**Product**
A hand-guided pneumatic rope manipulator on an overhead trolley, with a scissor tong for stacking boxes.

**Who needs it**
Machine shops where one person stacks steel boxes of parts all shift. We sell through handling-equipment dealers, who install and service it.

**What it must do**
- Lift 150 kg gross, tool included, with at least 120 kg left for the box.
- Take boxes from 5 kg (empty) upwards, usually 50 kg, with nothing to set between them.
- Carry a box from the floor to the top of a 1.6 m stack, at 0.3 m/s with 50 kg.
- Serve every point 0.5 to 3.5 m from its pivot, turn without end, and travel 1.2 m along the track.
- Turn the box 150° either way.
- Need no more than 30 N at the hand for up and down.
- Take and leave a box with one hand and no extra control. A hanging box must not come free.
- Hold the load when the operator lets go or the air fails. Parked arms must not swing under an 80 N push at the hook.

**What it must fit**
- Box: perforated 1.2 mm steel, 195 mm high. Its rolled rim measures 311 x 411 mm outside and is 12 mm high, over a recess 7 mm high and 15 mm deep.
- Building: two rows of three drop posts, 1,200 mm apart both ways. Each foot, 3.98 m above the floor, takes two M16 bolts 100 mm apart across the row.
- Headroom under the arms: 2.7 m.
- Installed mass without load: 400 kg at most.
- Supply: dry shop air, 7 bar, 240 Nl/min. No electricity.
- Indoors, 5 to 40 °C, oily dust.
- EN 14238.

**Service**
Whatever holds the parked arms must be replaceable with the arms in place.

**Volume and making**
- 100 machines a year.
- We have a general metal shop with printing and painting. Local suppliers cast, mould, forge, extrude, grind, plate and cut gears.

The designer's answer:

**Design decisions**

1. **What 150 kg does at four metres.** The hook load is 150 × 9.81 = 1.47 kN. I choose 4,075 mm of reach, so the load tilts the slew pivot with 1.47 × 4.075 = 6.0 kN m. The arms' own weight brings this to about 8.9 kN m. The elbow sees about 3.3 kN m. These moments size the arms, pivots and trolley.

2. **Getting close to the pivot as well as far from it.** A single 3.5 m arm serves only a circle, and 1.2 m of travel widens that to a band. Two arms of 2,205 and 1,870 mm reach from 335 to 4,075 mm.
   - The inner arm is a 200 x 120 x 4 mm tube in S355, closed because the outer arm twists it when folded sideways. At the key holes beside the slew ring its section is 102 cm³, so 8.9 kN m gives 87 MPa before the welded cheeks help.
   - The outer arm is a folded 3 mm hat section, 200 x 160 mm and open below, so the lifting drive goes in from underneath.

3. **Pivots that turn by hand and mustn't drift.** Each pivot is a sealed four-point slewing ring, rated 35 kN m at the slew and 12 kN m at the elbow. No motor is needed: about 30 N m of ring friction is 7 N at the hook about the slew axis and 16 N about the elbow. That friction also has to stop the arms wandering as the structure bends. I estimate 21 N m of drift torque at the elbow, a thin margin: the supplier must confirm the least friction, and if it comes near 21 N m, the elbow needs a friction pad.

4. **A trolley pressed down at one corner and lifted at the other.** With a 1,200 mm gauge and 1,000 mm wheelbase, the moment puts 8.9 × √((1/2.4)² + (1/2.0)²) = 5.8 kN on the worst corner. A quarter of the weight, 1.0 kN, makes that 6.8 kN down, or 4.8 kN up at the opposite corner.
   - One fixed wheel a corner would take all 6.8 kN. A rocking plate shares it among four, 1.7 kN each.
   - Two more wheels a corner run 0.3 mm under the rail and take 2.4 kN each in uplift.
   - All 24 wheels are the same 100 mm acetal piece on 6204 bearings.
   - Two rollers guide the trolley in one rail; in the other it floats.

5. **Two metres of lift inside the outer arm.** One air cylinder pulls a sheave carriage. With two rope falls, 1.6 m of lift needs an 800 mm stroke, and cylinder, rod, carriage and tip sheaves then take about 2.2 m; the arm is 2.06 m long. Four falls need only 500 mm of stroke for 2,000 mm of lift.
   - The pull needed is 4 × 1.47 = 5.9 kN. A 100 mm bore gives 5.2 kN at 7 bar and fails. A 125 mm bore with a 32 mm rod gives 11,468 mm² × 0.7 = 8.0 kN.
   - Each 5 mm rope carries 0.74 kN and runs on sheaves of 100 mm root diameter.

6. **No weight to set.** A preset balance pressure would need changing between a 5 kg and a 120 kg box. Instead, a closed-centre valve shuts the air in, and any load floats on it. The valve opens only while the grip is held up or down. A piloted check valve in the cylinder port holds the load if a line breaks.

7. **A head that keeps its heading.** On one rope the head would spin and wind up its hoses. Two ropes 148 mm apart hold a spreader square, and a swivel below it turns the box 169° either way. The grip slides ±4 mm on the load stem between two springs and moves a pilot valve.

8. **Holding the rim without crushing the box.** Friction pads on the sides would need 1,177 N / (2 × 0.15) = 3.9 kN each for 120 kg, on a 1.2 mm perforated wall. The jaws instead carry the box on 4 mm lips, which reach 11.5 mm in under the rim.
   - With 138 kg the scissor still closes with about 330 N m a lever, or 2.5 kN at each lip. A stop plate between the levers takes this, not the box.
   - Links and levers are 8 mm S355 on 12 mm shoulder screws in dry bushes.

9. **Letting go by setting down.** A release lever would need a second hand. When pads land on the rim, the levers open and two pins turn a notched star. Every second lift it holds each lever 8° open; the next set-down frees it. No hose reaches the tong.

10. **Parking.** Spring-applied calipers brake both pivots with 2,000 N at about 196 mm and 166 mm radius: 392 and 332 N m. Air releases them only when the selector stands at "run".

**Air path**
- Recoil hose, filter-regulator, non-return valve and 6-litre reservoir on the trolley.
- Rotary unions in both rings' bores, so hoses don't limit turning. A 10 mm line runs inside the inner arm to the elbow, and a second one from there to the lift valve.
- Two 6 mm coils round the ropes bring back the "up" and "down" signals. A wide twin spiral feeds the head and returns the brake-release signal.

**Making 100 a year**
- Beams and inner arm: sawn tube with laser-cut plate welded on. Outer arm: folded sheet, welded likewise. Ring faces are milled after welding, which would otherwise pull them out of flat.
- Tong plates: laser-cut, with bores reamed.
- Wheels, sheaves and grip: turned acetal. Axles: ground shafting, cut and grooved. Load stem, coupling and swivel: turned and milled steel.
- Outer arm's covers: 5052 aluminium sheet, folded where they need depth.
- Selector housing and hose clips: nylon powder printing; the numbers don't justify moulds.
- Rails: sawn 6063 extrusion.
- Bought: cylinder, valves, rings, unions, calipers, bearings, ropes with swaged ends, hoses, buffers and screws.

**Assembly and service**
1. Weld the frames, mill the ring faces, paint.
2. Fit the wheels, slide the rails over them and close the rail ends with buffers.
3. Bolt the inner arm under the trolley. Key holes through the tube reach the two ring screws it hides.
4. Build the drive into the outer arm, reeve the ropes, then hang the arm on the elbow.
5. Build head and swivel on the bench, hang them on the ropes, then add the tong.
6. Set the throttles; try letting go, air loss and both latch strokes.

Brake discs are in halves, so they come off round the rings.

**Check against the brief**
- 150 kg gross: met by calculation; 2.0 kN at the hook before friction against 1.47 kN, so friction may take 27%. The welds' fatigue life in all-shift use has yet to be worked out.
- 120 kg for the box: met; head and tong weigh about 12 kg, leaving 138 kg.
- No setting between boxes: met; the shut-in air settles at 0.6 bar for an empty box and 5.1 bar for 150 kg gross, below the supply's 7 bar.
- 1.6 m stack: met; the box rises 1.8 m from the floor.
- 0.3 m/s with 50 kg: to be tested. A full lift takes 5.7 l × 3.1 bar absolute = 18 Nl; at 200 Nl/min that is 0.37 m/s before losses.
- 0.5 to 3.5 m, endless turning: met, 0.34 to 4.07 m.
- 1.2 m of travel: met, 1.42 m.
- 150° of box turn: met, 169°.
- 30 N at the grip: to be tested; the springs need about 25 N. If the valve takes more than the other 5 N, they must be softer.
- One-handed use, no release while hanging: to be tested. The star must turn against friction, and small errors in its pins eat into that margin, so their tolerances must be added up before release.
- Holding on release or air loss: to be tested.
- 80 N when parked: to be tested with oily dust on the discs; at the calipers' full rating the slew holds 392 / 4.075 = 96 N and the elbow 178 N. Oil may cost the slew a sixth of its grip; if it costs more, the slew needs a shielded disc or a stronger caliper. The trolley itself has no brake and can still roll: this stays open until it gets one or the buyer, whom I have yet to ask, allows rolling.
- Box rim and building posts: met; the 4 mm lips enter the 7 mm recess by 11.5 of its 15 mm, and the rail hangers match the posts' 1,200 mm grid, 100 mm bolt spacing and 3.98 m height.
- Headroom: met; the valve's silencer hangs lowest, at 3.06 m.
- 400 kg: met by estimate. I budgeted 280 kg; the pieces add up to about 320 kg.
- 7 bar, 240 Nl/min, no electricity: met; lifting is throttled to 200 Nl/min.
- Indoor dust and temperature: to be tested.
- EN 14238: missed as long as a lost load can throw the head up at the operator; the rest is to be assessed.
- Brake service in place: met; two bolts free each caliper, and the discs come off in halves.
- 100 a year: met without moulds or press tools; the rail's profile needs an extrusion die unless a stock section fits.

The weakest spot is a lost load. An excess-flow valve and trapped air cushion the head but don't hold it: after losing 50 kg it may still rise about 0.7 m at up to 3 m/s, and faster from full load. The load itself locks the tong under the rim, but if that fails, the head can strike the operator. Before release, the carriage must get a device that stops it as soon as it outruns a normal lift, and a lost load must be tried. The model still lacks this device. Its trip speed, its grip and its place in the outer arm have to be worked out. The empty head lifts fastest: 5.7 l × 1.4 bar absolute = 8 Nl, which at 200 Nl/min is 0.83 m/s, so the carriage must still pass freely at 0.21 m/s. Above that the device has to stop the moving carriage and piston against the cylinder's pull: 5.9 kN from a full load, and up to 8.0 kN at 7 bar if the grip is still held up. The ring ratings also need the supplier's confirmation.

design.py (build123d, millimetres) builds the pieces and their assembly, and ends with product, the parts list, where each made piece names the folder of its shop programs. Its other words: bodies: what moves as one, the first standing still; joins: how the copies of a body hold; joints: a tree, each at 0 in the pose drawn; stops: copies that meet at the end of a range; loops: pins that close a linkage; couples: gears, screws, belts and cables; followers: pushed along until they touch; springs: their two ends; cables: drawn only; order: each copy with the way it comes from, and how far; show: about six seconds of the product at work; stands: false if it is held, hung or bolted down; mounted: what a wall, door or bench holds; pushed: stays until it is moved on; carries: the load of its use; yearly: how many are made in a year; spec: the ratings, loads, sizes and flows of such a product; drives: what moves each axis; tools: tool points with their payload; harnesses: wires and cables with their ends, holds and runs, cut to length. Part 1 of 4:

FILE: design.py
"""Air-balanced twin-rope manipulator, 150 kg, on an overhead trolley, with a scissor tong for stacking boxes."""
import math
from collections import namedtuple
from functools import cache

from build123d import *


X, Y, Z, NX, NY, NZ = (1, 0, 0), (0, 1, 0), (0, 0, 1), (-1, 0, 0), (0, -1, 0), (0, 0, -1)
BOTH = (-1, 1)
UP = (Align.CENTER, Align.CENTER, Align.MIN)
DOWN = (Align.CENTER, Align.CENTER, Align.MAX)
G12 = 20.96  # pipe thread G1/2, ISO 228
PITCH = {3: 0.5, 4: 0.7, 5: 0.8, 6: 1, 8: 1.25, 10: 1.5, 12: 1.75, 20: 1, 27: 2, G12: 1.814}
SINK = 2.24  # a countersink in screw diameters, ISO 10642
Bore = namedtuple("Bore", "at along d depth how blind sink", defaults=("drill", False, 0))  # how: drill, ream or tap
Port = namedtuple("Port", "at out tube depth", defaults=(2,))  # the mouth of a push-in connection


def toward(start, length, angle):
    return start[0] + length * math.cos(math.radians(angle)), start[1] + length * math.sin(math.radians(angle))


# ---------------------------------------------------------------- axes
INNER_REACH, OUTER_REACH = 2205, 1870
SLEW_POSE = 60
STROKE, FALLS = 500, 4  # 2,000 of lift
PAY_OUT = 200
ROPE_X = 74
GRIP_TRAVEL = 4
TONG_OPEN = 13.12  # turn of each lever
STRIKING = [(0, 0), (4, 0), (8, 0), (10.9, 0), (12, 13), (12.7, 23.5), (TONG_OPEN, 32)]  # turns of lever and star as the tong is set down
HOOKING = [(10.4, 32), (10, 36.3), (9, 50), (8, 69)]  # and as it is lifted, until the hook lies in the notch
UNHOOKING = [(9, 64), (10, 60), (11.3, 56.5), (12, 56.5), (TONG_OPEN, 71)]  # at the next set-down
CLOSING = [(11.5, 71), (9, 92), (7, 124), (5, 167), (4, 175), (2.5, 180), (0, 180)]  # and as the jaws close under the rim
ROCK, SWING, TILT = (-9.3, 7.8), 71.9, 54

# ---------------------------------------------------------------- container
BOX_W, BOX_H = 296, 195
BOX_L, BOX_WALL = 396, 1.2
RIM_OUT, RIM_H, RIM_R, NECK_IN, NECK_H, SHOULDER_H = 7, 12, 4.5, 8, 7, 5
PERF_D, PERF_PITCH, PERF_RISE, PERF_LOW, PERF_ROWS, PERF_END, PERF_SIDE = 14, 23.5, 20, 14, 7, 12, 16
HANDLE_W, HANDLE_DROP, HANDLE_Z, HANDLE_ROD = 114, 48, 128, 7

# ---------------------------------------------------------------- tong; origin on the crossing pin
PLATE = 8
SHIM, WASHER_T = 1, 0.8  # bush flange, and the thrust washer, whose gauge is picked to suit the plates
LINK, LINK_SLOPE, LINK_R, EYE_R = 202, 28, 19, 16.5
SIDE_PIN = (LINK * math.cos(math.radians(LINK_SLOPE)), 86)
LEFT_PIN = (-SIDE_PIN[0], SIDE_PIN[1])
TOP_PIN = SIDE_PIN[1] + LINK * math.sin(math.radians(LINK_SLOPE))
PIN_D, BUSH_D, WASHER_D = 12, 14, 24  # ISO 7379 shoulder screws in ISO 3547 bushes, H7
PIN_PLAY = 0.4
STACK = SHIM + PLATE + WASHER_T + PIN_PLAY / 2  # from the middle plane to the end of a pin's shoulder
DOWEL_TIGHT = 0.02  # undersize reamers for m6 dowels
LINK_NOTCH = [(38, 20), (56, 13, 8), (78, 20)]
LINK_BORES = [Bore((x, 0, 0), Z, BUSH_D, PLATE, "ream", sink=15) for x in (0, LINK)] + [Bore((44, 0, 0), Z, 7, PLATE)]
JAW_SLOPE, JAW_ROW, JAW_PITCH, JAW_SEAT = 26, (-54, -22), 39, 10


def on_row(along, above=0):
    """A place by the row of jaw holes of the front lever."""
    return toward(toward(JAW_ROW, along, 180 + JAW_SLOPE), above, 90 + JAW_SLOPE)


def under_row(x, below):
    """The place at x on a line that runs so far below that row."""
    return x, JAW_ROW[1] + (x - JAW_ROW[0]) * math.tan(math.radians(JAW_SLOPE)) - below / math.cos(math.radians(JAW_SLOPE))


LEVER_WAIST, LEVER_RAMP = (-13, 22), 44
LEVER = [toward(SIDE_PIN, EYE_R, 103), (*toward(LEVER_WAIST, 71, LEVER_RAMP), 30), (*LEVER_WAIST, 20), on_row(39, 14), (*on_row(94, 12), 6),
         (*on_row(94, 0.3 - JAW_SEAT), 6), on_row(48, 0.3 - JAW_SEAT), on_row(39, -13.5), (19, -14, 25), (76, 41, 15), toward(SIDE_PIN, EYE_R, -74)]
REAR_LEVER = [LEVER[0], (21, 67.5, 16), (*toward(LEVER_WAIST, 21, LEVER_RAMP), 20), *LEVER[2:]]  # a lobe behind the stop plate surrounds its inner screw
JAW_HOLES = [on_row(k * JAW_PITCH) for k in range(3)]
LEVER_BORES = [Bore((*p, 0), Z, BUSH_D, PLATE, "ream", sink=15) for p in ((0, 0), SIDE_PIN)] + [Bore((*p, 0), Z, 8.2, PLATE) for p in JAW_HOLES]
SPARE_HOLES = [Bore((72, z, 0), Z, 3, PLATE) for z in (56, 71)]
STOP_SCREWS, STOP_PIN = [(-69, 62), (-32, 53)], 8  # ISO 7379 shoulder screws, fitted: their shoulders take the shear
STOP_BORES = [Bore((*p, 0), Z, STOP_PIN, PLATE, "ream", sink=9) for p in STOP_SCREWS]
STOP_SEATS = [Bore((-x, z, 0), Z, STOP_PIN, PLATE, "ream", sink=9) for x, z in STOP_SCREWS]
STOP_PLATE = [(-81, 45, 6), (*toward(LEVER_WAIST, 13, LEVER_RAMP), 1), (*toward(LEVER_WAIST, 47, LEVER_RAMP), 1), (17, 65, 5), (-73, 77, 12)]
BRACKET_T = 5
BRACKET = [on_row(JAW_PITCH, 14), (*under_row(-160, -14), 3), under_row(-157, JAW_SEAT), on_row(JAW_PITCH, -JAW_SEAT)]
BRACKET_BORES = [Bore((*p, 0), Z, 8.2, BRACKET_T) for p in JAW_HOLES[1:]]
JAW_T, JAW_X, LIP_X, LIP_Z = 4, 160, 144, -132
JAW_L = 230
JAW = [under_row(-100, JAW_SEAT + JAW_T / 2), under_row(-JAW_X, JAW_SEAT + JAW_T / 2), (-JAW_X, LIP_Z - JAW_T / 2), (-LIP_X, LIP_Z - JAW_T / 2)]
PAD_FROM, PAD_W, PAD_T, PAD_L = 61, 57, 27, JAW_L - 4
PAD = [(0, 0), (0, -PAD_T), (PAD_W + 13, -PAD_T), (PAD_W, 0)]
PAD_SCREWS = [(s, side * 85) for side in BOTH for s in (15, 37)]
JAW_NORMAL = (-math.sin(math.radians(JAW_SLOPE)), 0, math.cos(math.radians(JAW_SLOPE)))
JAW_BORES = [Bore((on_row(PAD_FROM + s, -JAW_SEAT)[0], y, on_row(PAD_FROM + s, -JAW_SEAT)[1]), tuple(-v for v in JAW_NORMAL), 6.6, JAW_T) for s, y in PAD_SCREWS]
PAD_BORES = [Bore((y, s, 0), NZ, 6, 14, "tap", True) for s, y in PAD_SCREWS]
HANGER_W, HANGER_EYE, HANGER_TIP, HANGER_SHOULDER = 45, 75, 9, 58
HANGER_T, HANGER_R = 5, 6
HANGER_OUT = STACK - PIN_PLAY / 4 + HANGER_T
HANGER = [(-HANGER_W, HANGER_OUT - HANGER_T / 2), (30, HANGER_OUT - HANGER_T / 2), (54, HANGER_T / 2), (HANGER_EYE + 2 * HANGER_TIP, HANGER_T / 2)]
SWING_PIN, SWING_BUSH = 6, 8  # an ISO 7379 shoulder screw in an ISO 3547 bush
HANGER_BORES = [Bore((0, 0, HANGER_OUT), NZ, PIN_D, HANGER_T, "ream"), Bore((HANGER_EYE, 0, HANGER_T), NZ, SWING_BUSH, HANGER_T, "ream", sink=9)]
LATCH_ARM, LATCH_W, LATCH_TOP_W = 137, 44, 29
STAR_AT = toward(LEFT_PIN, LATCH_ARM, 6)
LATCH_T, LATCH_R, LATCH_Y = 6, 12, 22
LATCH = [(-31, LATCH_T / 2), (50, LATCH_T / 2), (50, -LATCH_Y - SHIM)]
LATCH_BORES = [Bore((0, 0, 0), Z, 6, LATCH_T, "tap")]  # drilled after welding, as the catch's pin holes are, within 0.1 from the left pin's bore
STAR_W, STAR_LONG, STAR_SHORT, STAR_ROOT = 11.2, 32.5, 26, (4.5, 15)  # half sizes; the notch lies well outside the hook's path, so the hook cannot force past it
STAR_END = [(STAR_W, STAR_LONG, 1), (*STAR_ROOT, 2.2), (-STAR_W, STAR_SHORT, 1)]
STAR = STAR_END + [(-x, -y, r) for x, y, r in STAR_END]
STAR_T, STAR_HEAD, STAR_BUSH = 6, 3, (8, 10, 5.5, 15)  # ISO 3547 bush: bore, outside, length, flange
WAVE_ID, WAVE_OD, WAVE_T, WAVE_HIGH = 8.2, 14, 0.15, 0.6  # the wave washer presses with 25 N at this height
STAR_SEAT, STAR_JOURNAL = WAVE_HIGH + STAR_T + SHIM, STAR_BUSH[0] / 2 - 0.02
STAR_PIVOT = [(2.4, -LATCH_T - 3.8), (3, -LATCH_T - 3.2), (3, 0), (STAR_JOURNAL, 0), (STAR_JOURNAL, STAR_SEAT), (7, STAR_SEAT), (7, STAR_SEAT + STAR_HEAD)]
STAR_SLOT, STAR_REST = (2, 1.2), -1.5
STAR_RELIEF = (2.3, -1.5, 1.5)  # radius, from, width
CATCH_T, CATCH_R, CATCH_OFF, CATCH_ARM, CATCH_ANGLE, CATCH_FOOT, CATCH_BOSS = 6, 12, 31, 175, -22, 38, 6  # about the left pin
CATCH_PINS, CATCH_PIN = [toward((0, 0), 122, 18.5), toward((0, 0), 145.5, -3.7)], (5, 16)  # hook and striker, ISO 8734
CATCH = [(105, CATCH_OFF + CATCH_T / 2), (CATCH_ARM, CATCH_OFF + CATCH_T / 2), (CATCH_ARM, 0)]
CATCH_BORES = [Bore((u, -v, CATCH_OFF + CATCH_T), NZ, CATCH_PIN[0] - DOWEL_TIGHT, CATCH_T, "ream") for u, v in CATCH_PINS]
Z_CROSS = BOX_H - RIM_H - LIP_Z

# ---------------------------------------------------------------- head; heights from the tong's top pin
COUPLING_Z, COUPLING_H, COUPLING_R, COUPLING_FLATS, COUPLING_SLOT = 67, 48, 9, 16, 20
COUPLING_GAP = 2 * HANGER_T + 0.3
COUPLING = [(7, 0), (COUPLING_R, 2), (COUPLING_R, COUPLING_H - 0.5), (8.5, COUPLING_H)]
COUPLING_GROOVE = (8.4, 23, 1.5)  # radius, from, width
LOCK_PIN_DOWN = 7
# The lock pin's hole goes through stem and coupling together once they are screwed home; each piece lists it for itself
COUPLING_TAP = Bore((0, 0, COUPLING_H), NZ, 12, 15, "tap", True)
COUPLING_BORES = [Bore((0, -COUPLING_FLATS / 2, HANGER_EYE - COUPLING_Z), Y, SWING_PIN, COUPLING_FLATS, "ream"), Bore((-COUPLING_R, 0, COUPLING_H - LOCK_PIN_DOWN), X, 3, 2 * COUPLING_R)]
CASE_Z, CASE_H, CASE_X = 244, 120, (-52, 32)
CASE_D, CASE_WALL, CASE_R, CASE_COVER_T = 80, 6, 12, 2
STEM_Z = COUPLING_Z + COUPLING_H
STEM_L, STEM_R, STEM_LOW, STEM_HIGH = CASE_Z - STEM_Z, 7.9, 13, 22  # M12 at both ends
STEM = [(4.8, -STEM_LOW), (6, 1.2 - STEM_LOW), (6, 0), (STEM_R, 0), (STEM_R, STEM_L), (6, STEM_L), (6, STEM_L + STEM_HIGH - 1.2), (4.8, STEM_L + STEM_HIGH)]
STEM_RELIEFS = [(4.7, -3, 3), (4.7, STEM_L, 3)]
STEM_BORES = [Bore((-6, 0, -LOCK_PIN_DOWN), X, 3, 12)]
GRIP_Z, GRIP_R, GRIP_BORE = 105, 22.5, 16
GRIP_H = CASE_Z - GRIP_TRAVEL - GRIP_Z
GRIP_WAIST = [(GRIP_R, 8), (13, 16, 6), (20, 66, 330), (14.5, 115, 2.5), (GRIP_R, 115)]
GRIP_SOCKET = (9.5, STEM_Z + GRIP_TRAVEL - GRIP_Z)
ROD_AT, ROD_D, ROD_L, ROD_THREAD = (8, -14), 4, 44, 8
POCKET_AT, SPRING_POCKET = (15, -6), 14  # the lower spring stands beside the rod, the upper one on it
HARD_PIN = (6, 24)  # ISO 8734
KEY_AT, KEY_OUT = (-8, 14), 14  # the pin through which the grip turns the head
SPRING_D, SPRING_WIRE, SPRING_COILS, SPRING_FREE = 8, 1, 9.5, 23
SPRING_L = SPRING_POCKET + GRIP_TRAVEL
GRIP_BORES = [Bore((*POCKET_AT, GRIP_H), NZ, 9, SPRING_POCKET), Bore((*ROD_AT, GRIP_H), NZ, ROD_D, ROD_THREAD + 0.5, "tap", True),
              Bore((*KEY_AT, GRIP_H), NZ, HARD_PIN[0] + 0.5, KEY_OUT + 1)]
CASE_SCREWS = [(side * (CASE_D - CASE_WALL) / 2, 24) for side in BOTH] + [(side * 13, CASE_H - CASE_WALL / 2) for side in BOTH]
VALVE_Z, VALVE_SCREWS = 278, [(3, 42), (13, 40)]
BREATHERS = [(-44, -20), (-42, 20), (-30, 0), (26, 20)]
FOOT_SCREWS = [(-39, 61), (-39, 100)]
NECK_HOLE, NECK_SCREWS = 45, [(a * 23.5, b * 22) for a in BOTH for b in BOTH]
CASE_BORES = ([Bore((0, 0, 0), Z, 12.2, CASE_WALL), Bore((*ROD_AT, 0), Z, ROD_D + 1, CASE_WALL), Bore((0, 0, CASE_H), NZ, NECK_HOLE, CASE_WALL),
               Bore((*KEY_AT, 0), Z, HARD_PIN[0] - DOWEL_TIGHT, CASE_WALL, "ream")]
              + [Bore((*p, 0), Z, 5, CASE_WALL, "tap") for p in BREATHERS] + [Bore((*p, CASE_H), NZ, 5, CASE_WALL, "tap") for p in NECK_SCREWS]
              + [Bore((x, -CASE_D / 2, z), Y, 3.4, CASE_WALL) for x, z in VALVE_SCREWS] + [Bore((x, -CASE_D / 2, z), Y, 5, CASE_WALL, "tap") for x, z in FOOT_SCREWS]
              + [Bore((x, y, z), way, 3, 8, "tap", True) for x, way in zip(CASE_X, (X, NX)) for y, z in CASE_SCREWS])
NECK_Z = CASE_Z + CASE_H
NECK_R, NECK_L = 24, 60
NECK_ROOF, NECK_BORE, NECK_SEAT = 7, 18, 12
NECK_FLANGE, NECK_FLANGE_R, NECK_SPIGOT = (60, 56, 6), 39, 4
NECK_MOUTH, NECK_STEP = 20, 42  # room for the locknut's socket
NECK_PILOT = NECK_HOLE / 2 - 0.1
NECK_OUT = [(NECK_PILOT - 0.5, -NECK_SPIGOT), (NECK_PILOT, 0.5 - NECK_SPIGOT), (NECK_PILOT, 0), (NECK_FLANGE_R, 0), (NECK_FLANGE_R, NECK_FLANGE[2]),
            (NECK_R, NECK_FLANGE[2]), (NECK_R, NECK_L - 1.5), (NECK_R - 1.5, NECK_L)]
NECK_INSIDE = [(NECK_MOUTH + 0.5, -NECK_SPIGOT), (NECK_MOUTH, 0.5 - NECK_SPIGOT), (NECK_MOUTH, NECK_STEP), (NECK_BORE, NECK_STEP + 3), (NECK_BORE, NECK_L - NECK_ROOF),
               (NECK_SEAT, NECK_L - NECK_ROOF), (NECK_SEAT, NECK_L - 0.5), (NECK_SEAT + 0.5, NECK_L)]
NECK_BORES = [Bore((0, -NECK_R, 30), Y, 20, 12)] + [Bore((*p, 0), Z, 5.5, NECK_FLANGE[2]) for p in NECK_SCREWS]
SPINDLE_R, SPINDLE_BORE, SPINDLE_L, SPINDLE_THREAD = 10, 12, 29, 11  # M20 x 1
SWIVEL_FLANGE, SWIVEL_BORE = 2, SPINDLE_R + 0.03  # pressing closes the bore by 0.035 and leaves 0.065 of play
SWIVEL_BUSH = [(NECK_SEAT - 0.4, 0.5 - NECK_ROOF), (NECK_SEAT + 0.02, 1.3 - NECK_ROOF), (NECK_SEAT + 0.02, 0), (15, 0), (15, SWIVEL_FLANGE)]
FORK_Z = NECK_Z + NECK_L + SWIVEL_FLANGE + 0.1
ROCK_Z, SPREADER_L, SPREADER_H, SPREADER_MITRE = 452, 244, 25, 60
SPREADER_D, SPREADER_WALL, SPREADER_R = 20, 3, 4
DECK = ROCK_Z + SPREADER_H / 2
FORK_W, FORK_H = 25, 38
FORK_FLOOR, FORK_RECESS = 11, (8, 1)  # the floor limits the rocking at any swivel angle; radius and depth of the recess for the snap bush
FORK_R, FORK_D, FORK_GAP = 24, 42.6, SPREADER_D + 0.6
FORK = [(SPINDLE_R - 0.8, -SPINDLE_L), (SPINDLE_R, 0.8 - SPINDLE_L), (SPINDLE_R, SPINDLE_THREAD - SPINDLE_L), (SPINDLE_R - 0.02, SPINDLE_THREAD - SPINDLE_L),
        (SPINDLE_R - 0.02, 0), (FORK_R, 0), (FORK_R, FORK_H - 3), (FORK_R - 3, FORK_H)]
FORK_BORES = [Bore((0, side * FORK_D / 2, ROCK_Z - FORK_Z), (0, -side, 0), 10, (FORK_D - FORK_GAP) / 2, "tap") for side in BOTH]
LUG_R, LUG_W, LUG_H = 30, 12, 15
LUG_Z = NECK_Z + NECK_L - LUG_H - 2
LUG_BORES = [Bore((LUG_R, 0, LUG_H), NZ, HARD_PIN[0] - DOWEL_TIGHT, LUG_H, "ream")]
TAB_X, TAB_W, TAB_H, TAB_T = 33, 15, 12, 5
SWIVEL = 180 - math.degrees(math.asin((HARD_PIN[0] + TAB_T) / 2 / LUG_R))
REDUCER_X, STRIP_SCREWS, CLIP_X = 35, (98, 110), 130
SPREADER_BORES = ([Bore((0, 0, SPREADER_H / 2), NZ, SPINDLE_BORE, SPREADER_H), Bore((0, -SPREADER_D / 2, 0), Y, 7.2, SPREADER_D)]
                  + [Bore((side * ROPE_X, -SPREADER_D / 2, 0), Y, 8.2, SPREADER_D) for side in BOTH]
                  + [Bore((side * x, 0, SPREADER_H / 2), NZ, 5.5, SPREADER_WALL) for side in BOTH for x in STRIP_SCREWS]
                  + [Bore((side * REDUCER_X, 0, SPREADER_H / 2), NZ, 5, SPREADER_WALL, "tap") for side in BOTH])
NUT_BAR = (22, 12, 5)  # lies in the spreader's open end
NUT_BAR_BORES = [Bore((x - sum(STRIP_SCREWS) / 2, 0, NUT_BAR[2] / 2), NZ, 5, NUT_BAR[2], "tap") for x in STRIP_SCREWS]
ANCHOR_W = 24
ANCHOR_D, ANCHOR_H, ANCHOR_THROAT = 30, 28, 16
ANCHOR_BORES = [Bore((0, -ANCHOR_D / 2, 0), Y, 8.2, ANCHOR_D), Bore((0, 0, ANCHOR_H), NZ, 10, ANCHOR_H - ANCHOR_THROAT, "tap")]
STRIP_X, STRIP_T, STRIP_W = (91, 147), 3, 20
GUARD_D, GUARD_R, GUARD_LEGS, GUARD_ANGLES, GUARD_KNEE = 3, 10, (51, 66), (24, 74), 11
GUARD_X, GUARD_WAY = 143, toward((0, 0), -1, GUARD_ANGLES[1])
STRIP_BORES = [Bore((GUARD_X - GUARD_WAY[0], 0, STRIP_T - GUARD_WAY[1]), (GUARD_WAY[0], 0, GUARD_WAY[1]), GUARD_D + 0.1, STRIP_T + 2)]
CLIP_W, CLIP_H, CLIP_D, CLIP_AXIS = 19, 22, 14, 14
CLIP_FLOOR = 4
SHELF_T, SHELF_W, SHELF_ARM, SHELF_Y = 2, 48, 18, -24
SHELF = [(11, 0), (11, 39), (92, 39)]
FEED_AT = (75, -39, DECK + 28)  # the wide spiral's reducer
FEED_PORTS = {name: Port((-30, side * 3.5, 0), NX, 4, 6) for name, side in zip(("feed", "back"), BOTH)}
SHELF_SCREWS = (52, 61, 77, 86)
SHELF_RELIEF, SHELF_HOLE = 3, 12  # over the rocking fork, and for the feed tubes' grommet
SHELF_BORES = [Bore((SHELF[0][0] - SHELF_T / 2, FEED_AT[1] - SHELF_Y, FEED_AT[2] - DECK), X, SHELF_HOLE, SHELF_T)]
STATION_AT = (-25, -78, 338)
STATION_W, STATION_H, STATION_BASE, STATION_LOBE, STATION_R = 56, 80, 20, 36, 8
STATION_D, STATION_WALL = 72, 3
KNOCKOUT_Z, KNOCKOUT_R, BEZEL_H = 17, 9, 11
STATION_SCREWS = [(-19, side * 31) for side in BOTH]
LID_SCREWS = [(a * 28, b * 32) for a in BOTH for b in BOTH]
STATION_PORTS, ELBOW_WINDOW, ELBOW_WINDOW_AT = [(side * 8, 0) for side in BOTH], (32, 26, 4), (0, 4.5)  # the elbows pass it, screwed tight on their valve
MOUNT_T = 3
MOUNT = [(-22, MOUNT_T / 2), (-MOUNT_T / 2, MOUNT_T / 2), (-MOUNT_T / 2, 74)]
MOUNT_BORES = [Bore((x - STATION_AT[0], z + CASE_Z - STATION_AT[2], 0), Z, 5.5, MOUNT_T) for x, z in FOOT_SCREWS]
LEGEND, LEGEND_UP = (30, 20, 3), 27
SELECTOR_L, STATION_PORT = 51, Port((15, 0, 15), X, 4)
COIL_TUBE, COIL_R, COIL_Z = 6, 23.5, DECK + 10
COIL_PITCHES = [10, 8] + [6.4] * 12 + [8, 11, 15, 20, 25]
COIL_OPENING, COIL_UPPER = [32, 40, 50, 60], 24  # turns that hang stretched
COIL_START = math.degrees(math.acos(COIL_R / (ROPE_X - REDUCER_X)))
COIL_TAIL = 30  # its upper end, from the rope
COIL_PORT, PILOT_PORT = Port((14, 0, COIL_Z - DECK), X, COIL_TUBE, 8), Port((0, 0, 26), Z, 4)
SPIRAL_TUBE, SPIRAL_R = 12, 109
HOSE_WALL = 1
SPIRAL_QUARTERS = [(CLIP_X, 0), (122, -4), (CLIP_X, 0), (113, 18), (112, 30), (110, 11), (126, 17), (112, 47), (SPIRAL_R, 93), (SPIRAL_R, 160)]  # radius, rise
SPIRAL_UPPER = 24  # quarter turns
SPIRAL_Z = DECK + STRIP_T + CLIP_AXIS
TERMINAL_THREAD, TERMINAL_L = 34, 50

# ---------------------------------------------------------------- outer arm; origin on the elbow axis, in its top face
Z_ARM = 3330
ARM_X, ARM_W, ARM_H, ARM_T, ARM_LIP, ARM_R = (-150, 1905), 200, 160, 3, 25, 6
ARM_IN, LIP_Y = ARM_W / 2 - ARM_T, ARM_W / 2 + 16


def hat(width, height, t, lip):
    """Middle line of a hat section whose crown lies at height 0."""
    half = [((width - t) / 2, -t / 2), ((width - t) / 2, t / 2 - height), (width / 2 + lip, t / 2 - height)]
    return [(-a, b) for a, b in half[::-1]] + half


ARM = hat(ARM_W, ARM_H, ARM_T, ARM_LIP)
CHEEK_T, CHEEK = 5, [(-96, 0), (-96, -130, 15), (280, -130, 15), (280, -90, 15), (96, 0)]
DRIVE_Z = -85  # cylinder and sheave axes
CYL_X, CYL_L, CYL_CAP, CYL_E, CYL_TG, CYL_B, CYL_WH, CYL_AM, CYL_ROD = 780, 160 + STROKE, 56, 140, 110, 60, 65, 54, 32  # ISO 15552, bore 125
CYL_SCREWS = [(a * CYL_TG / 2, b * CYL_TG / 2) for a in BOTH for b in BOTH]
CYL_PORTS = (CYL_CAP / 2, CYL_L - CYL_CAP / 2)
ROD_OUT = STROKE - PAY_OUT / FALLS
ROD_NUT_H = 13.5  # ISO 8675 M27 x 2
COUPLER_R, COUPLER_L = 31, 103  # the self-aligning rod coupler
BULKHEAD_T, ANCHOR_X = 12, 1700
TENON_L, TENON_Y, WELD_GAP = 30, 50, 0.2  # tabs in slots place bulkheads and tracks for welding
ROPE_D, SHEAVE_ROOT, SHEAVE_R, SHEAVE_W, GROOVE_R, GROOVE_FLARE = 5, 50, 57, 16, 2.65, 20
WRAP_R = SHEAVE_ROOT + ROPE_D / 2
FALL_STEP = 9
INNER_Y, FIRST_Y, SECOND_Y, THIRD_Y = (ROPE_X - k * FALL_STEP for k in (4, 3, 2, 1))
DEAD_Y = 41  # under 4 degrees of fleet
KEEPER_D, KEEPER_L, KEEPER_GAP, KEEPER_HATCH = 8, 50, 1.5, 15  # ISO 7379 screws that keep a slack rope in its grooves
KEEPER_R = SHEAVE_R + KEEPER_GAP + KEEPER_D / 2
COUPLER_X = CYL_X + CYL_WH + ROD_OUT + ROD_NUT_H
BLOCK_X = COUPLER_X + COUPLER_L + ROD_NUT_H
BLOCK_L, BLOCK_W, BLOCK_H, BLOCK_AXLE = 100, 70, 40, 78
BLOCK_BORES = [Bore((0, 0, 0), X, 27, 44, "tap", True), Bore((BLOCK_AXLE, -BLOCK_W / 2, 0), Y, 20, BLOCK_W, "ream"),
               *[Bore((BLOCK_AXLE - KEEPER_R, side * BLOCK_W / 2, 0), (0, -side, 0), 6, 12.5, "tap", True) for side in BOTH]]
CARRIAGE_X, TIP_X = BLOCK_X + BLOCK_AXLE, OUTER_REACH - WRAP_R
TIP_KEEPER = toward((TIP_X, DRIVE_Z), KEEPER_R, 45)
AXLE_R, CLIP_GROOVE, CLIP_SLOT, AXLE_END = 9.99, 9.5, 1.3, 4  # 20 g6, grooves to DIN 471
SPACER_D, SPACER_WALL, SPACERS = 25, 2, (6, 16.5, 100, 12)
FLOAT = 0.5  # at each end of an axle's stack, and beside a bulkhead
B6004, B6204 = (42, 12), (47, 14)  # outside and width, ISO 15
ROLLER_Y = THIRD_Y + B6004[1] + SPACERS[0]
TRACK_X, TRACK_W, TRACK_T, TRACK_TENONS = (1010, 1610), 20, 6, (1060, 1310, 1560)
TRACK_Z = DRIVE_Z - (B6004[0] + TRACK_T) / 2 - 0.05
PANEL_X, PANEL_T, PANEL_SCREWS = (190, 700), 3, (210, 445, 680)
COVER_X, COVER_T, COVER_H, COVER_SCREWS = (815, ARM_X[1]), 1.5, 45, (835, 1185, 1535, 1885)
COVER = hat(ARM_W + 10, COVER_H, COVER_T, ARM_LIP - 5)
FLOOR_Z = -ARM_H - COVER_H
NOSE_T, NOSE_SCREWS = 2, [(-18, side * 60) for side in BOTH]
NOSE = [(-30, NOSE_T / 2), (3, NOSE_T / 2), (3, FLOOR_Z)]
TAIL, TAIL_SCREW = [(NOSE[0][0], -ARM_H - NOSE_T / 2), (NOSE[1][0], -ARM_H - NOSE_T / 2), (NOSE[1][0], 0)], ARM_X[0] + 18
GUIDE_L, GUIDE_W, GUIDE_T, GUIDE_SCREW = 56, 28, 12, 19
GUIDE_BORES = [Bore((0, 0, 0), Z, 13, GUIDE_T, sink=19)] + [Bore((side * GUIDE_SCREW, 0, 0), Z, 5, GUIDE_T, "tap") for side in BOTH]
CLINCH_HOLE, COVER_HOLE = 8.7, 7  # M6 self-clinching nuts
CLINCHES = ([((x, side * LIP_Y, ARM_T - ARM_H), Z) for x in (*PANEL_SCREWS, *COVER_SCREWS, TAIL_SCREW) for side in BOTH]
            + [((ARM_X[1] + x, y, -ARM_T), NZ) for x, y in NOSE_SCREWS])
WEB_HOLES = [((TIP_X, DRIVE_Z), 20, "ream"), (TIP_KEEPER, 6.2, "drill"), ((CARRIAGE_X - KEEPER_R, DRIVE_Z), KEEPER_HATCH, "drill")]
ARM_BORES = ([Bore((side * ARM_W / 2, *at), (-side, 0, 0), d, ARM_T, how) for at, d, how in WEB_HOLES for side in BOTH]
             + [Bore((y, x, z - way[2] * ARM_T), way, CLINCH_HOLE, ARM_T) for (x, y, z), way in CLINCHES])
COVER_BORES = [Bore((side * LIP_Y, x, -COVER_H), Z, COVER_HOLE, COVER_T) for x in COVER_SCREWS for side in BOTH]
PORT_Z = -20  # under the valve panel
UNION_RISE, UNION_DROP = COVER_H - COVER_T - PANEL_T + PORT_Z, 22
TAIL_UNIONS = [(OUTER_REACH, side * (ROPE_X - COIL_TAIL), COIL_TUBE) for side in BOTH] + [(OUTER_REACH - SPIRAL_R, 0, SPIRAL_TUBE)]
DEAD_BORES = [Bore((side * DEAD_Y, -WRAP_R, 0), Z, 10.5, BULKHEAD_T) for side in BOTH]
LIFT_VALVE_X, LIFT_VALVE_SIZE, UNIT_SCREWS = 520, (70, 110, 62), [(a * 22, b * 42) for a in BOTH for b in BOTH]
THROTTLE_AT = (-24, 0)  # in the sub-base's way from the supply tee to the valve
CHECK_PORTS = {"in": Port((-26, 0, -28), NX, 10), "pilot": Port((-22, 0, -44), NX, 6)}
LIFT_PORTS = {"in": Port((-43, 0, PORT_Z), NX, 10), "out": Port((43, 0, PORT_Z), X, 10), "check": Port((43, 0, PORT_Z - 16), X, 6), "head": Port((43, -26, PORT_Z), X, 6),
              **{name: Port((43, y, PORT_Z), X, COIL_TUBE) for name, (_, y, _) in zip(("up", "down"), TAIL_UNIONS)}}
TAIL_PORT = Port((-22, 0, UNION_RISE), NX, COIL_TUBE)
TWIN_PORTS = {name: Port((-22, side * 6, UNION_RISE), NX, 6) for name, side in zip(("feed", "back"), BOTH)}
GRIP_VALVE_PORTS = {name: Port((*at, 42), Z, 4) for name, at in {"in": (-13, 27), "run": (-3, 27), "up": (-18, 18), "down": (2, 18), "to station": (-13, 8), "from station": (-3, 8)}.items()}
PANEL_TIES = {"feed": (260, -28), "run 1": (260, 72), "run 2": (470, 72), "run 3": (680, 72)}
COVER_TIES, COVER_LANES = (950, 1300, 1650), {"up": -44, "feed": -15, "back": 15, "down": 44}
TIE_SLOT, TIE_BRIDGE = (8, 3), 9

# ---------------------------------------------------------------- thrust bearing 51104
THRUST_BORE = 20  # bore of the shaft washer
THRUST_OD = 35  # outside diameter of the housing washer
THRUST_H = 10  # height
THRUST_HB = 21  # bore of the housing washer, clear of the shaft
THRUST_R = 0.3  # smallest corner radius of the washers
THRUST_BALL = 5.556  # ball diameter
THRUST_N = 13  # balls

# ---------------------------------------------------------------- slew and elbow; origin on the inner arm's face, z toward the ring
Ring = namedtuple("Ring", "bore track outside inner outer high screw length hole head sunk")  # radii of rings and bolt circles; height; screws and their holes
Pivot = namedtuple("Pivot", "ring plate tail disc post")  # the inner arm's pad and its length behind the axis; the brake's radius and height
SLEWING = Pivot(Ring(72.5, 111, 150, 87.5, 135, 50, 12, 45, 13.5, 20, 16), 20, 110, 210, 31)  # carries 8.9 kN m of tilt
FOLDING = Pivot(Ring(71.5, 98, 124.5, 82.5, 113.5, 34, 10, 30, 11, 17.5, 11), 15, 92, 180, 10)  # carries 3.3 kN m
RING_STEP, RING_BALL, RING_BOLTS, RING_PLAY = 6, 7, 12, 0.1  # each ring stands proud of the other on its own side
FACING, RIM_FACING = 1.5, 0.5  # milled off the pads after welding; a pilot of the first depth is left
SEAT_T, SEAT_RIM, SEAT_BORE, PAD_HALF = 20, 18, 170, 70
SEAT_Z = SEAT_T - RIM_FACING - FACING
DISC_T, DISC_GAP, DISC_SCREWS = 4, 0.5, 8
BEAM_W, BEAM_H, BEAM_WALL, BEAM_R = 120, 200, 4, 8  # the inner arm, EN 10219
GUSSET_T = 6
SLEW_CHEEK = [(-108, 0), (-108, -100, 20), (360, -100, 12), (108, 0)]
ELBOW_CHEEK = [(-90, 0), (-90, -100, 20), (200, -100, 12), (90, 0)]
CROSS_CHEEK = [(-128, 0), (-220, -50, 12), (-128, -85, 40), (128, -85, 40), (220, -50, 12), (128, 0)]
DIAPHRAGM_T, DIAPHRAGM_PLAY, DIAPHRAGM_SNIPE = 4, 1, 8  # its cut corners clear the tube's radii and vent it
ARM_DIAPHRAGM_X, HOSE_HOLE, HOSE_HOLE_DOWN = 80, 60, 46  # inboard of each axis; the hole from the wall under the pad
KEY_HOLE = 22  # a ring's screw and its key pass it
BOSS_D, BOSS_H = 24, FOLDING.post  # gives an M8 thread its length on a thin wall
CALIPER_BOLTS, CALIPER_FOOT, CALIPER_PORT = [(22, side * 38) for side in BOTH], 8, Port((158, 0, 26), X, 6)  # from the disc's rim
BRAKE_HOLE, BRAKE_HOLE_X = 12, 200
UNION_R, UNION_HOLE, UNION_FLANGE, UNION_TOP, UNION_STEM, AIR_BORE = 24, 50, (38, 4), 14, (12.5, -20), 7  # from the top of the arm's pad
UNION_SCREWS = [toward((0, 0), 31, 60 + 120 * k) for k in range(3)]
UNION_PORTS = {"main": Port((22, 0, -50), X, 10), "elbow": Port((22, 0, -72), X, 6), "slew": Port((22, 0, -88), X, 6)}
ROTOR_R, ROTOR_EAR, ROTOR_SCREWS, ROTOR_HOLE, ROTOR_SCREW_HOLE = 20, (16, 10), (-32, 32), 40, 7  # the rotor floats along its axis and is screwed to the next link
ROTOR_PORTS = {"main": Port((0, 0, 12), Z, 10, 1), "brakes": Port((0, -13.5, 12), Z, 6)}


def bolt_circle(radius, count=RING_BOLTS):
    return [toward((0, 0), radius, (k + 0.5) * 360 / count) for k in range(count)]


def disc_screws(pivot):
    return bolt_circle(pivot.ring.outside + SEAT_RIM / 2, DISC_SCREWS)


def clamp_holes(pivot):
    """They hold a seat while its rim is faced."""
    return bolt_circle(pivot.ring.track, 4)


def headroom(pivot):
    """From the inner arm's face to the face of the next link."""
    return pivot.plate - FACING + pivot.ring.high + SEAT_Z


def seat_bores(pivot):
    return ([Bore((*p, 0), Z, pivot.ring.screw, SEAT_T, "tap") for p in bolt_circle(pivot.ring.outer)]
            + [Bore((*p, 0), Z, 6, SEAT_T, "tap") for p in disc_screws(pivot)]
            + [Bore((*p, 0), Z, 6.6, SEAT_T) for p in clamp_holes(pivot)])


def pad_bores(pivot):
    return [Bore((*p, 0), Z, pivot.ring.screw, pivot.plate, "tap") for p in bolt_circle(pivot.ring.inner)] + [Bore((*p, 0), Z, 6, pivot.plate, "tap") for p in UNION_SCREWS]


def boss_bores(high):
    return [Bore((0, 0, high), NZ, 8, min(high, 14), "tap", high > 14)]


BEAM_BORES = [Bore((end + way * x, y, face * way * BEAM_H / 2), (0, 0, -face * way), d, BEAM_WALL)
              for pivot, end, way in ((SLEWING, 0, 1), (FOLDING, INNER_REACH, -1))
              for x, y, face, d in [(0, 0, 1, UNION_HOLE), (pivot.disc + BRAKE_HOLE_X, 0, 1, BRAKE_HOLE),
                                    *[(*bolt_circle(pivot.ring.outer)[k], face, KEY_HOLE) for k in (0, -1) for face in BOTH]]]

# ---------------------------------------------------------------- trolley and rails; origin on the slew axis, on top of the cross beam
GAUGE, WHEELBASE = 1200, 1000
FRAME_H, CROSS_W, CROSS_WALL, SIDE_W, SIDE_H, SIDE_WALL, SIDE_L = 100, 200, 4, 50, 150, 4, WHEELBASE + 120  # EN 10219
CROSS_DIAPHRAGM_Y, WELD_SLOT, WELD_SLOT_FLANGE, WELD_SLOT_WEB = 125, 5, 140, 60  # the diaphragms are welded through slots in all four walls
SIDE_TOP = (SIDE_H - FRAME_H) / 2
RAIL_L, RAIL_W, RAIL_H, RAIL_Z, RAIL_SHIFT = 2720, 116, 148, SIDE_TOP + 6, 300
RAIL_SLOT, RAIL_LIP, RAIL_WALL, RAIL_ROOF, RIDGE_W, TEE_LIP, TEE_FLOOR = 25, 11, 5.5, 115, 44, 8, 126  # 4 free over the wheels and 7 beside them
RAIL_HALF = [(RAIL_W / 2 - RAIL_WALL, RAIL_ROOF), (RAIL_W / 2 - RAIL_WALL, RAIL_LIP), (RAIL_SLOT / 2, RAIL_LIP), (RAIL_SLOT / 2, 0), (RAIL_W / 2 - 1, 0), (RAIL_W / 2, 1),
             (RAIL_W / 2, RAIL_ROOF + RAIL_WALL), (RIDGE_W / 2, TEE_FLOOR), (RIDGE_W / 2, RAIL_H), (7, RAIL_H), (7, RAIL_H - TEE_LIP), (16, RAIL_H - TEE_LIP), (16, TEE_FLOOR)]
RAIL = RAIL_HALF + [(-y, z) for y, z in RAIL_HALF[::-1]]
RAIL_SCREWS = [(side * y, z) for side in BOTH for y, z in ((38, RAIL_LIP / 2), (18, (RAIL_ROOF + TEE_FLOOR) / 2))]
RAIL_BORES = [Bore((end * RAIL_L / 2, y, z), (-end, 0, 0), 6, 20, "tap", True) for end in BOTH for y, z in RAIL_SCREWS]
HANGERS, HANGER_PLATE, HANGER_BOLT, POST_BOLTS, TEE_NUT = (-1200, 0, 1200), (80, 150, 20), 22, 100, (80, 30, 12)
HANGER_PLATE_BORES = ([Bore((side * HANGER_BOLT, 0, HANGER_PLATE[2]), NZ, 13, HANGER_PLATE[2], sink=SINK * 12) for side in BOTH]
                      + [Bore((0, side * POST_BOLTS / 2, HANGER_PLATE[2]), NZ, 18, HANGER_PLATE[2]) for side in BOTH])  # M16 into the building's drop posts
END_T, BUFFER_L, BUFFER_R, BUFFER_STUD, BUFFER_THREAD = 10, 40, 30, 10, 28
WHEEL_R, WHEEL_W, WHEEL_PITCH, KICK_GAP = 50, 34, 110, 0.3  # the kick-up wheels run this far under the rail
BOGIE_L, BOGIE_H, BOGIE_STEM, BOGIE_T, BOGIE_SLOT = 220, 50, 56, 10, (57.4, 11)  # a wheel plate rocks on a pin through both webs of the side beam; its slot keeps it upright within a degree
SLOT_RELIEF = 7  # reliefs in the slot's sides leave its ends flat, to take the buffer's blow from the plate
WHEEL_Z, BOGIE_Z = RAIL_Z + RAIL_LIP + WHEEL_R, RAIL_Z - KICK_GAP - WHEEL_R
WHEEL_Y, KICK_Y = BOGIE_T / 2 + SPACERS[1] + B6204[1] / 2, SIDE_W / 2 + SPACERS[3] + B6204[1] / 2
WHEEL_OUT = [(WHEEL_R - 1.5, -WHEEL_W / 2), (WHEEL_R, 1.5 - WHEEL_W / 2), (WHEEL_R, WHEEL_W / 2 - 1.5), (WHEEL_R - 1.5, WHEEL_W / 2)]
WHEEL_PLATE_BORES = [Bore((*p, 0), Z, 20, BOGIE_T, "ream", sink=21) for p in [(0, 0), *[(side * WHEEL_PITCH / 2, WHEEL_Z - BOGIE_Z) for side in BOTH]]]
END_BORES = [Bore((*p, 0), Z, 6.6, END_T) for p in RAIL_SCREWS] + [Bore((0, WHEEL_Z - RAIL_Z, 0), Z, BUFFER_STUD + 1, END_T)]
TEE_NUT_BORES = [Bore((side * HANGER_BOLT, 0, TEE_NUT[2] / 2), NZ, 12, TEE_NUT[2], "tap") for side in BOTH]
GUIDE_ROLLER_X, CROSS_HOLE, SOCKET_HOLE = 420, 40, 26  # one rail guides the trolley; in the other it floats by 6 either way
STUD_SLEEVE_D, STUD_SLEEVE_WALL, STUD_SLEEVE_L = 16, 2.5, 8  # takes up the plain length of a guide roller's stud
SIDE_BORES = [bore for end in BOTH for bore in (Bore((end * GUIDE_ROLLER_X, 0, SIDE_H / 2), NZ, 10, SIDE_WALL, "ream"), Bore((end * GUIDE_ROLLER_X, 0, -SIDE_H / 2), Z, SOCKET_HOLE, SIDE_WALL),
                                                Bore((end * WHEELBASE / 2, -SIDE_W / 2, BOGIE_Z + FRAME_H / 2), Y, 20, SIDE_W, "ream"))]
RUN = RAIL_L / 2 - BUFFER_L - (WHEELBASE + BOGIE_L) / 2
SUPPLY_Y, SUPPLY_Z, SUPPLY_R, SUPPLY_TURNS, WIRE_Z = GAUGE / 2 - 170, 126, 45, 11, 205
TANK_Y, TANK_R, TANK_L, TANK_Z = 190, 75, 400, 90
FILTER_X, NON_RETURN_X, AIR_SET_Z = -130, -45, SUPPLY_Z - BOSS_H  # the bowl hangs clear of the beam, so that it comes off
AIR_SET_BOLTS, TANK_BOLTS = [(NON_RETURN_X + side * 30, 52) for side in BOTH], [(a * 70, b * 88) for a in BOTH for b in BOTH]
AIR_SET_PORTS = {"in": Port((FILTER_X - 38, 0, AIR_SET_Z), NX, 10, 8), "out": Port((NON_RETURN_X + 38, 0, AIR_SET_Z), X, 10)}
TANK_PORTS = {"in": Port((140, TANK_R + 10, TANK_Z), Y, 10), "out": Port((0, -TANK_R - 10, TANK_Z), NY, 10)}
DECK_BOLTS = [(x, SUPPLY_Y + y) for x, y in AIR_SET_BOLTS] + [(x, TANK_Y + y) for x, y in TANK_BOLTS]
CROSS_BORES = [Bore((0, y, face * FRAME_H / 2), (0, 0, -face), d, CROSS_WALL) for face, middle, beside in ((-1, ROTOR_HOLE, ROTOR_SCREW_HOLE), (1, CROSS_HOLE, 14))
               for y, d in ((0, middle), *[(y, beside) for y in ROTOR_SCREWS], (-SLEWING.ring.inner, KEY_HOLE))]  # slewing brings each screw of the inner race under the key hole
Z_TOP = Z_CROSS + TOP_PIN
TAIL_TOP = Z_ARM + FLOOR_Z - 8 - Z_TOP  # where the recoil hoses end in their unions


# ================================================================ shared features
def outline(points, plane=Plane.XY):
    """A closed outline; a third number rounds that corner."""
    with BuildSketch(plane) as sketch:
        with BuildLine():
            Polyline([p[:2] for p in points], close=True)
        make_face()
        for x, y, radius in (p for p in points if len(p) == 3):
            fillet(sketch.vertices().sort_by_distance((x, y, 0))[0], radius)
    return sketch.sketch


def half_section(outside, inside=None):
    """The half section of a turned piece, from (radius, height) points that rise."""
    return outline(outside + (inside or [(0, outside[0][1]), (0, outside[-1][1])])[::-1], Plane.XZ)


def folded(path, t, radius):
    """The section of a sheet that is folded along a middle line in XZ."""
    ways = [math.atan2(b[1] - a[1], b[0] - a[0]) for a, b in zip(path, path[1:])]
    sides = {-1: [], 1: []}
    for point, before, after in zip(path, ways[:1] + ways, ways + ways[-1:]):
        turn = math.remainder(after - before, math.tau)
        for side, points in sides.items():
            corner = toward(point, side * t / 2 / math.cos(turn / 2), math.degrees(before + turn / 2) + 90)
            points.append((*corner, radius + t * (side * turn < 0)) if turn else corner)
    return outline(sides[-1] + sides[1][::-1], Plane.XZ)


def hollow(w, h, wall, r, plane):
    with BuildSketch(plane) as sketch:
        RectangleRounded(w, h, r)
        RectangleRounded(w - 2 * wall, h - 2 * wall, r - wall, mode=Mode.SUBTRACT)
    return sketch.sketch


def facing(at, z=Z, x=None):
    return Plane(origin=at, x_dir=x, z_dir=z).location


def tap_drill(d):
    return {8: 6.8, 12: 10.2}.get(d, d - PITCH[d])


def drill(bores):
    """Cuts drilled, reamed and tapped holes in the piece that is being built."""
    for bore in bores:
        r, lead = bore.d / 2, bore.sink / 2 - bore.d / 2
        points = ([(r + lead, 0), (r, lead)] if bore.sink else [(r, 0)]) + [(r, bore.depth)]
        floor = bore.depth
        if bore.blind:
            core, floor = tap_drill(bore.d) / 2, bore.depth + 3 * PITCH[bore.d]
            points += [(core, bore.depth), (core, floor)]
            floor += 0.6 * core
        cutter = Solid.revolve(half_section(points, [(0, 0), (0, floor)]).face(), 360, Axis.Z)
        add(facing(bore.at, bore.along) * cutter, mode=Mode.SUBTRACT)


def groove(r, start, width):
    revolve(outline([(r, start), (r + 9, start), (r + 9, start + width), (r, start + width)], Plane.XZ), Axis.Z, mode=Mode.SUBTRACT)


def push_ins(ports, length=14):
    """Adds the collars of push-in connections."""
    for port in ports:
        with Locations(facing(port.at, port.out)):
            Cylinder(port.tube / 2 + 2.5, length, align=DOWN)
            Cylinder(port.tube / 2, port.depth, align=DOWN, mode=Mode.SUBTRACT)


def bearing_seat(bearing, width):
    """A polymer hub's bore: 0.08 tight on the bearing, which snaps past a lip and stops on a shoulder."""
    r, low = bearing[0] / 2 - 0.04, -bearing[1] / 2
    return [(r - 2.5, -width / 2), (r - 2.5, low), (r, low), (r, -low), (r - 0.3, 0.6 - low), (r - 0.3, 1 - low), (r + 0.3, width / 2)]


def axle_profile(span):
    end = span / 2 + AXLE_END
    return [(AXLE_R - 1, -end), (AXLE_R, 1 - end), (AXLE_R, end - 1), (AXLE_R - 1, end)]


def axle_grooves(span):
    return [(CLIP_GROOVE, -span / 2 - CLIP_SLOT, CLIP_SLOT), (CLIP_GROOVE, span / 2, CLIP_SLOT)]


WHEEL_SPAN, PIN_SPAN, CARRIAGE_SPAN, TIP_SPAN = (stack + 2 * FLOAT for stack in (2 * WHEEL_Y + B6204[1], 2 * KICK_Y + B6204[1], 2 * ROLLER_Y + B6004[1], ARM_W))

GROOVE_APEX = SHEAVE_ROOT + GROOVE_R - GROOVE_R / math.sin(math.radians(GROOVE_FLARE))
GROOVE_MOUTH = (SHEAVE_R - GROOVE_APEX) * math.tan(math.radians(GROOVE_FLARE))
SHEAVE_GROOVE = [(SHEAVE_R, -GROOVE_MOUTH), (GROOVE_APEX, 0, GROOVE_R), (SHEAVE_R, GROOVE_MOUTH)]


# ================================================================ tong
def make_link(notched=False):
    lean = math.degrees(math.acos((LINK_R - EYE_R) / LINK))
    with BuildPart() as link:
        with BuildSketch():
            add(outline([toward((0, 0), LINK_R, -lean), toward((LINK, 0), EYE_R, -lean), toward((LINK, 0), EYE_R, lean), toward((0, 0), LINK_R, lean)]))
            Circle(LINK_R)
            with Locations((LINK, 0)):
                Circle(EYE_R)
            if notched:
                add(outline(LINK_NOTCH), mode=Mode.SUBTRACT)
        extrude(amount=PLATE)
        drill(LINK_BORES)
    return link.part


def make_latch_link():
    return make_link(notched=True)


def lever(points, bores):
    with BuildPart() as plate:
        with BuildSketch():
            add(outline(points))
            with Locations(SIDE_PIN):
                Circle(EYE_R)
        extrude(amount=PLATE)
        drill(LEVER_BORES + bores)
    return plate.part


def make_front_lever():
    return lever(LEVER, SPARE_HOLES)


def make_rear_lever():
    return lever(REAR_LEVER, STOP_SEATS)


def make_stop_plate():
    """Its slanted end takes the front lever, so that the jaws can't crush the box; its top takes the link when the tong is open."""
    with BuildPart() as plate:
        extrude(outline(STOP_PLATE), PLATE, dir=Z)
        drill(STOP_BORES)
    return plate.part


def make_thrust_washer():
    with BuildPart() as washer:
        with BuildSketch():
            Circle(WASHER_D / 2)
            Circle(PIN_D / 2 + 0.15, mode=Mode.SUBTRACT)
        extrude(amount=WASHER_T)
    return washer.part


def make_hanger_plate():
    with BuildPart() as plate:
        extrude(folded(HANGER, HANGER_T, HANGER_R), HANGER_W, both=True)
        with BuildSketch():
            add(outline([(0, -HANGER_W / 2), (HANGER_SHOULDER, -HANGER_W / 2), toward((HANGER_EYE, 0), HANGER_TIP, -55), toward((HANGER_EYE, 0), HANGER_TIP, 55),
                         (HANGER_SHOULDER, HANGER_W / 2), (0, HANGER_W / 2)]))
            Circle(HANGER_W / 2)
            with Locations((HANGER_EYE, 0)):
                Circle(HANGER_TIP)
        extrude(amount=2 * HANGER_OUT, both=True, mode=Mode.INTERSECT)
        drill(HANGER_BORES)
    return plate.part


def make_jaw_bracket():
    with BuildPart() as bracket:
        with BuildSketch():
            add(outline(BRACKET))
            with Locations(JAW_HOLES[1]):
                Circle(math.dist(JAW_HOLES[1], BRACKET[0]))
        extrude(amount=BRACKET_T)
        drill(BRACKET_BORES)
    return bracket.part


def make_jaw():
    with BuildPart() as jaw:
        extrude(folded(JAW, JAW_T, JAW_T), JAW_L / 2, both=True)
        drill(JAW_BORES)
    return jaw.part


def make_landing_pad():
    with BuildPart() as pad:
        extrude(outline(PAD, Plane.YZ), PAD_L / 2, both=True)
        drill(PAD_BORES)
    return pad.part


def make_latch_plate():
    low, top = LATCH[0][0] + 1, LATCH[1][0]
    half = [(low, LATCH_W / 2, 8), (20, LATCH_W / 2, 60), (top - LATCH_R - LATCH_T / 2, LATCH_TOP_W / 2), (top + LATCH_T, LATCH_TOP_W / 2)]
    with BuildPart() as plate:
        extrude(folded(LATCH, LATCH_T, LATCH_R), LATCH_W, both=True)
        extrude(outline(half + [(p[0], -p[1], *p[2:]) for p in half[::-1]]), 2 * LATCH_Y, both=True, mode=Mode.INTERSECT)
        drill(LATCH_BORES)
    return plate.part


def make_latch_star():
    """The striker turns it at each set-down and the hook at each lift; every second lift the hook stays in a notch."""
    with BuildPart() as star:
        extrude(outline(STAR), STAR_T, dir=Z)
        Hole(STAR_BUSH[1] / 2)
    return star.part


def make_star_pivot():
    with BuildPart() as pivot:
        revolve(half_section(STAR_PIVOT), Axis.Z)
        groove(*STAR_RELIEF)
        with Locations((0, 0, STAR_SEAT + STAR_HEAD)):
            Box(20, *STAR_SLOT, align=DOWN, mode=Mode.SUBTRACT)
    return pivot.part


def make_latch_catch():
    (hook_u, hook_v), (strike_u, strike_v) = CATCH_PINS
    b, foot = CATCH_BOSS, CATCH_FOOT / 2
    plan = [(hook_u - b, -hook_v - b, 5), (hook_u + b, -hook_v - b), (CATCH_ARM - 18, -foot), (CATCH_ARM + CATCH_T, -foot), (CATCH_ARM + CATCH_T, foot), (CATCH_ARM - 18, foot),
            (strike_u - b, b - strike_v, 8), (hook_u - b, b - hook_v)]
    with BuildPart() as catch:
        extrude(folded(CATCH, CATCH_T, CATCH_R), 2 * CATCH_FOOT, both=True)
        extrude(outline(plan), 2 * CATCH_OFF, both=True, mode=Mode.INTERSECT)
        drill(CATCH_BORES)
    return catch.part


# ================================================================ head
def make_coupling():
    with BuildPart() as coupling:
        revolve(half_section(COUPLING), Axis.Z)
        groove(*COUPLING_GROOVE)
        Box(3 * COUPLING_R, COUPLING_GAP, COUPLING_SLOT, align=UP, mode=Mode.SUBTRACT)
        with Locations(*[(0, side * COUPLING_FLATS, 0) for side in BOTH]):
            Box(3 * COUPLING_R, COUPLING_FLATS, COUPLING_SLOT, align=UP, mode=Mode.SUBTRACT)
        drill([COUPLING_TAP, *COUPLING_BORES])
    return coupling.part


def make_load_stem():
    with BuildPart() as stem:
        revolve(half_section(STEM), Axis.Z)
        for relief in STEM_RELIEFS:
            groove(*relief)
        drill(STEM_BORES)
    return stem.part


def make_grip():
    r, depth = GRIP_SOCKET
    with BuildPart() as grip:
        revolve(half_section([(GRIP_R, 0), *GRIP_WAIST, (GRIP_R, GRIP_H)], [(r, 0), (r, depth), (GRIP_BORE / 2, depth), (GRIP_BORE / 2, GRIP_H)]), Axis.Z)
        drill(GRIP_BORES)
    return grip.part


def make_push_rod():
    with BuildPart() as rod:
        Cylinder(ROD_D / 2, ROD_L, align=UP)
    return rod.part


def make_centring_spring():
    with BuildPart() as spring:
        Cylinder(SPRING_D / 2, SPRING_L, align=UP)
        Hole(SPRING_D / 2 - SPRING_WIRE)
    return spring.part


def make_valve_box():
    """A slice of hollow section: it carries the load round the valve."""
    with BuildPart() as case:
        extrude(hollow(CASE_D, CASE_H, CASE_WALL, CASE_R, Plane((CASE_X[0], 0, CASE_H / 2), Y, X)), CASE_X[1] - CASE_X[0])
        drill(CASE_BORES)
    return case.part


def make_box_cover():
    with BuildPart() as cover:
        with BuildSketch():
            RectangleRounded(CASE_D, CASE_H + 2, CASE_R, align=(Align.CENTER, Align.MIN))
        extrude(amount=CASE_COVER_T)
        with Locations(*CASE_SCREWS):
            Hole(1.7)
    return cover.part


def make_neck():
    """The swivel is built into it on the bench, and then it is screwed on the valve box."""
    with BuildPart() as neck:
        revolve(half_section(NECK_OUT, NECK_INSIDE), Axis.Z)
        Box(*NECK_FLANGE[:2], 3 * NECK_L, mode=Mode.INTERSECT)
        drill(NECK_BORES)
    return neck.part


def make_stop_lug():
    with BuildPart() as lug:
        with BuildSketch():
            with Locations((LUG_R / 2, 0)):
                SlotCenterToCenter(LUG_R, LUG_W)
            Circle(NECK_R, mode=Mode.SUBTRACT)
        extrude(amount=LUG_H)
        drill(LUG_BORES)
    return lug.part


def make_swivel_bush():
    with BuildPart() as bush:
        revolve(half_section(SWIVEL_BUSH), Axis.Z)
        Hole(SWIVEL_BORE)
    return bush.part


def make_swivel_fork():
    with BuildPart() as fork:
        revolve(half_section(FORK), Axis.Z)
        with BuildSketch():
            Circle(2 * FORK_R)
            Rectangle(FORK_W, FORK_D, mode=Mode.SUBTRACT)
        extrude(amount=FORK_H, mode=Mode.SUBTRACT)
        with Locations((0, 0, FORK_FLOOR)):
            Box(2 * FORK_R, FORK_GAP, FORK_H, align=UP, mode=Mode.SUBTRACT)
            Cylinder(*FORK_RECESS, align=DOWN, mode=Mode.SUBTRACT)
        Hole(SPINDLE_BORE / 2)
        drill(FORK_BORES)
    return fork.part


def make_spreader():
    foot = SPREADER_L / 2 - SPREADER_H * math.tan(math.radians(SPREADER_MITRE))
    with BuildPart() as bar:
        extrude(hollow(SPREADER_D, SPREADER_H, SPREADER_WALL, SPREADER_R, Plane.YZ), SPREADER_L / 2, both=True)
        for side in BOTH:
            mitre = [(side * foot, -SPREADER_H / 2), (side * SPREADER_L / 2, SPREADER_H / 2), (side * SPREADER_L, -SPREADER_H)]
            extrude(outline(mitre, Plane.XZ), SPREADER_D, both=True, mode=Mode.SUBTRACT)
        drill(SPREADER_BORES)
    return bar.part


def make_stop_tab():
    with BuildPart() as tab:
        extrude(outline([(0, 0), (0, -TAB_H, 2), (TAB_W, -TAB_H, 2), (TAB_W, 0)]), TAB_T, dir=Z)
    return tab.part
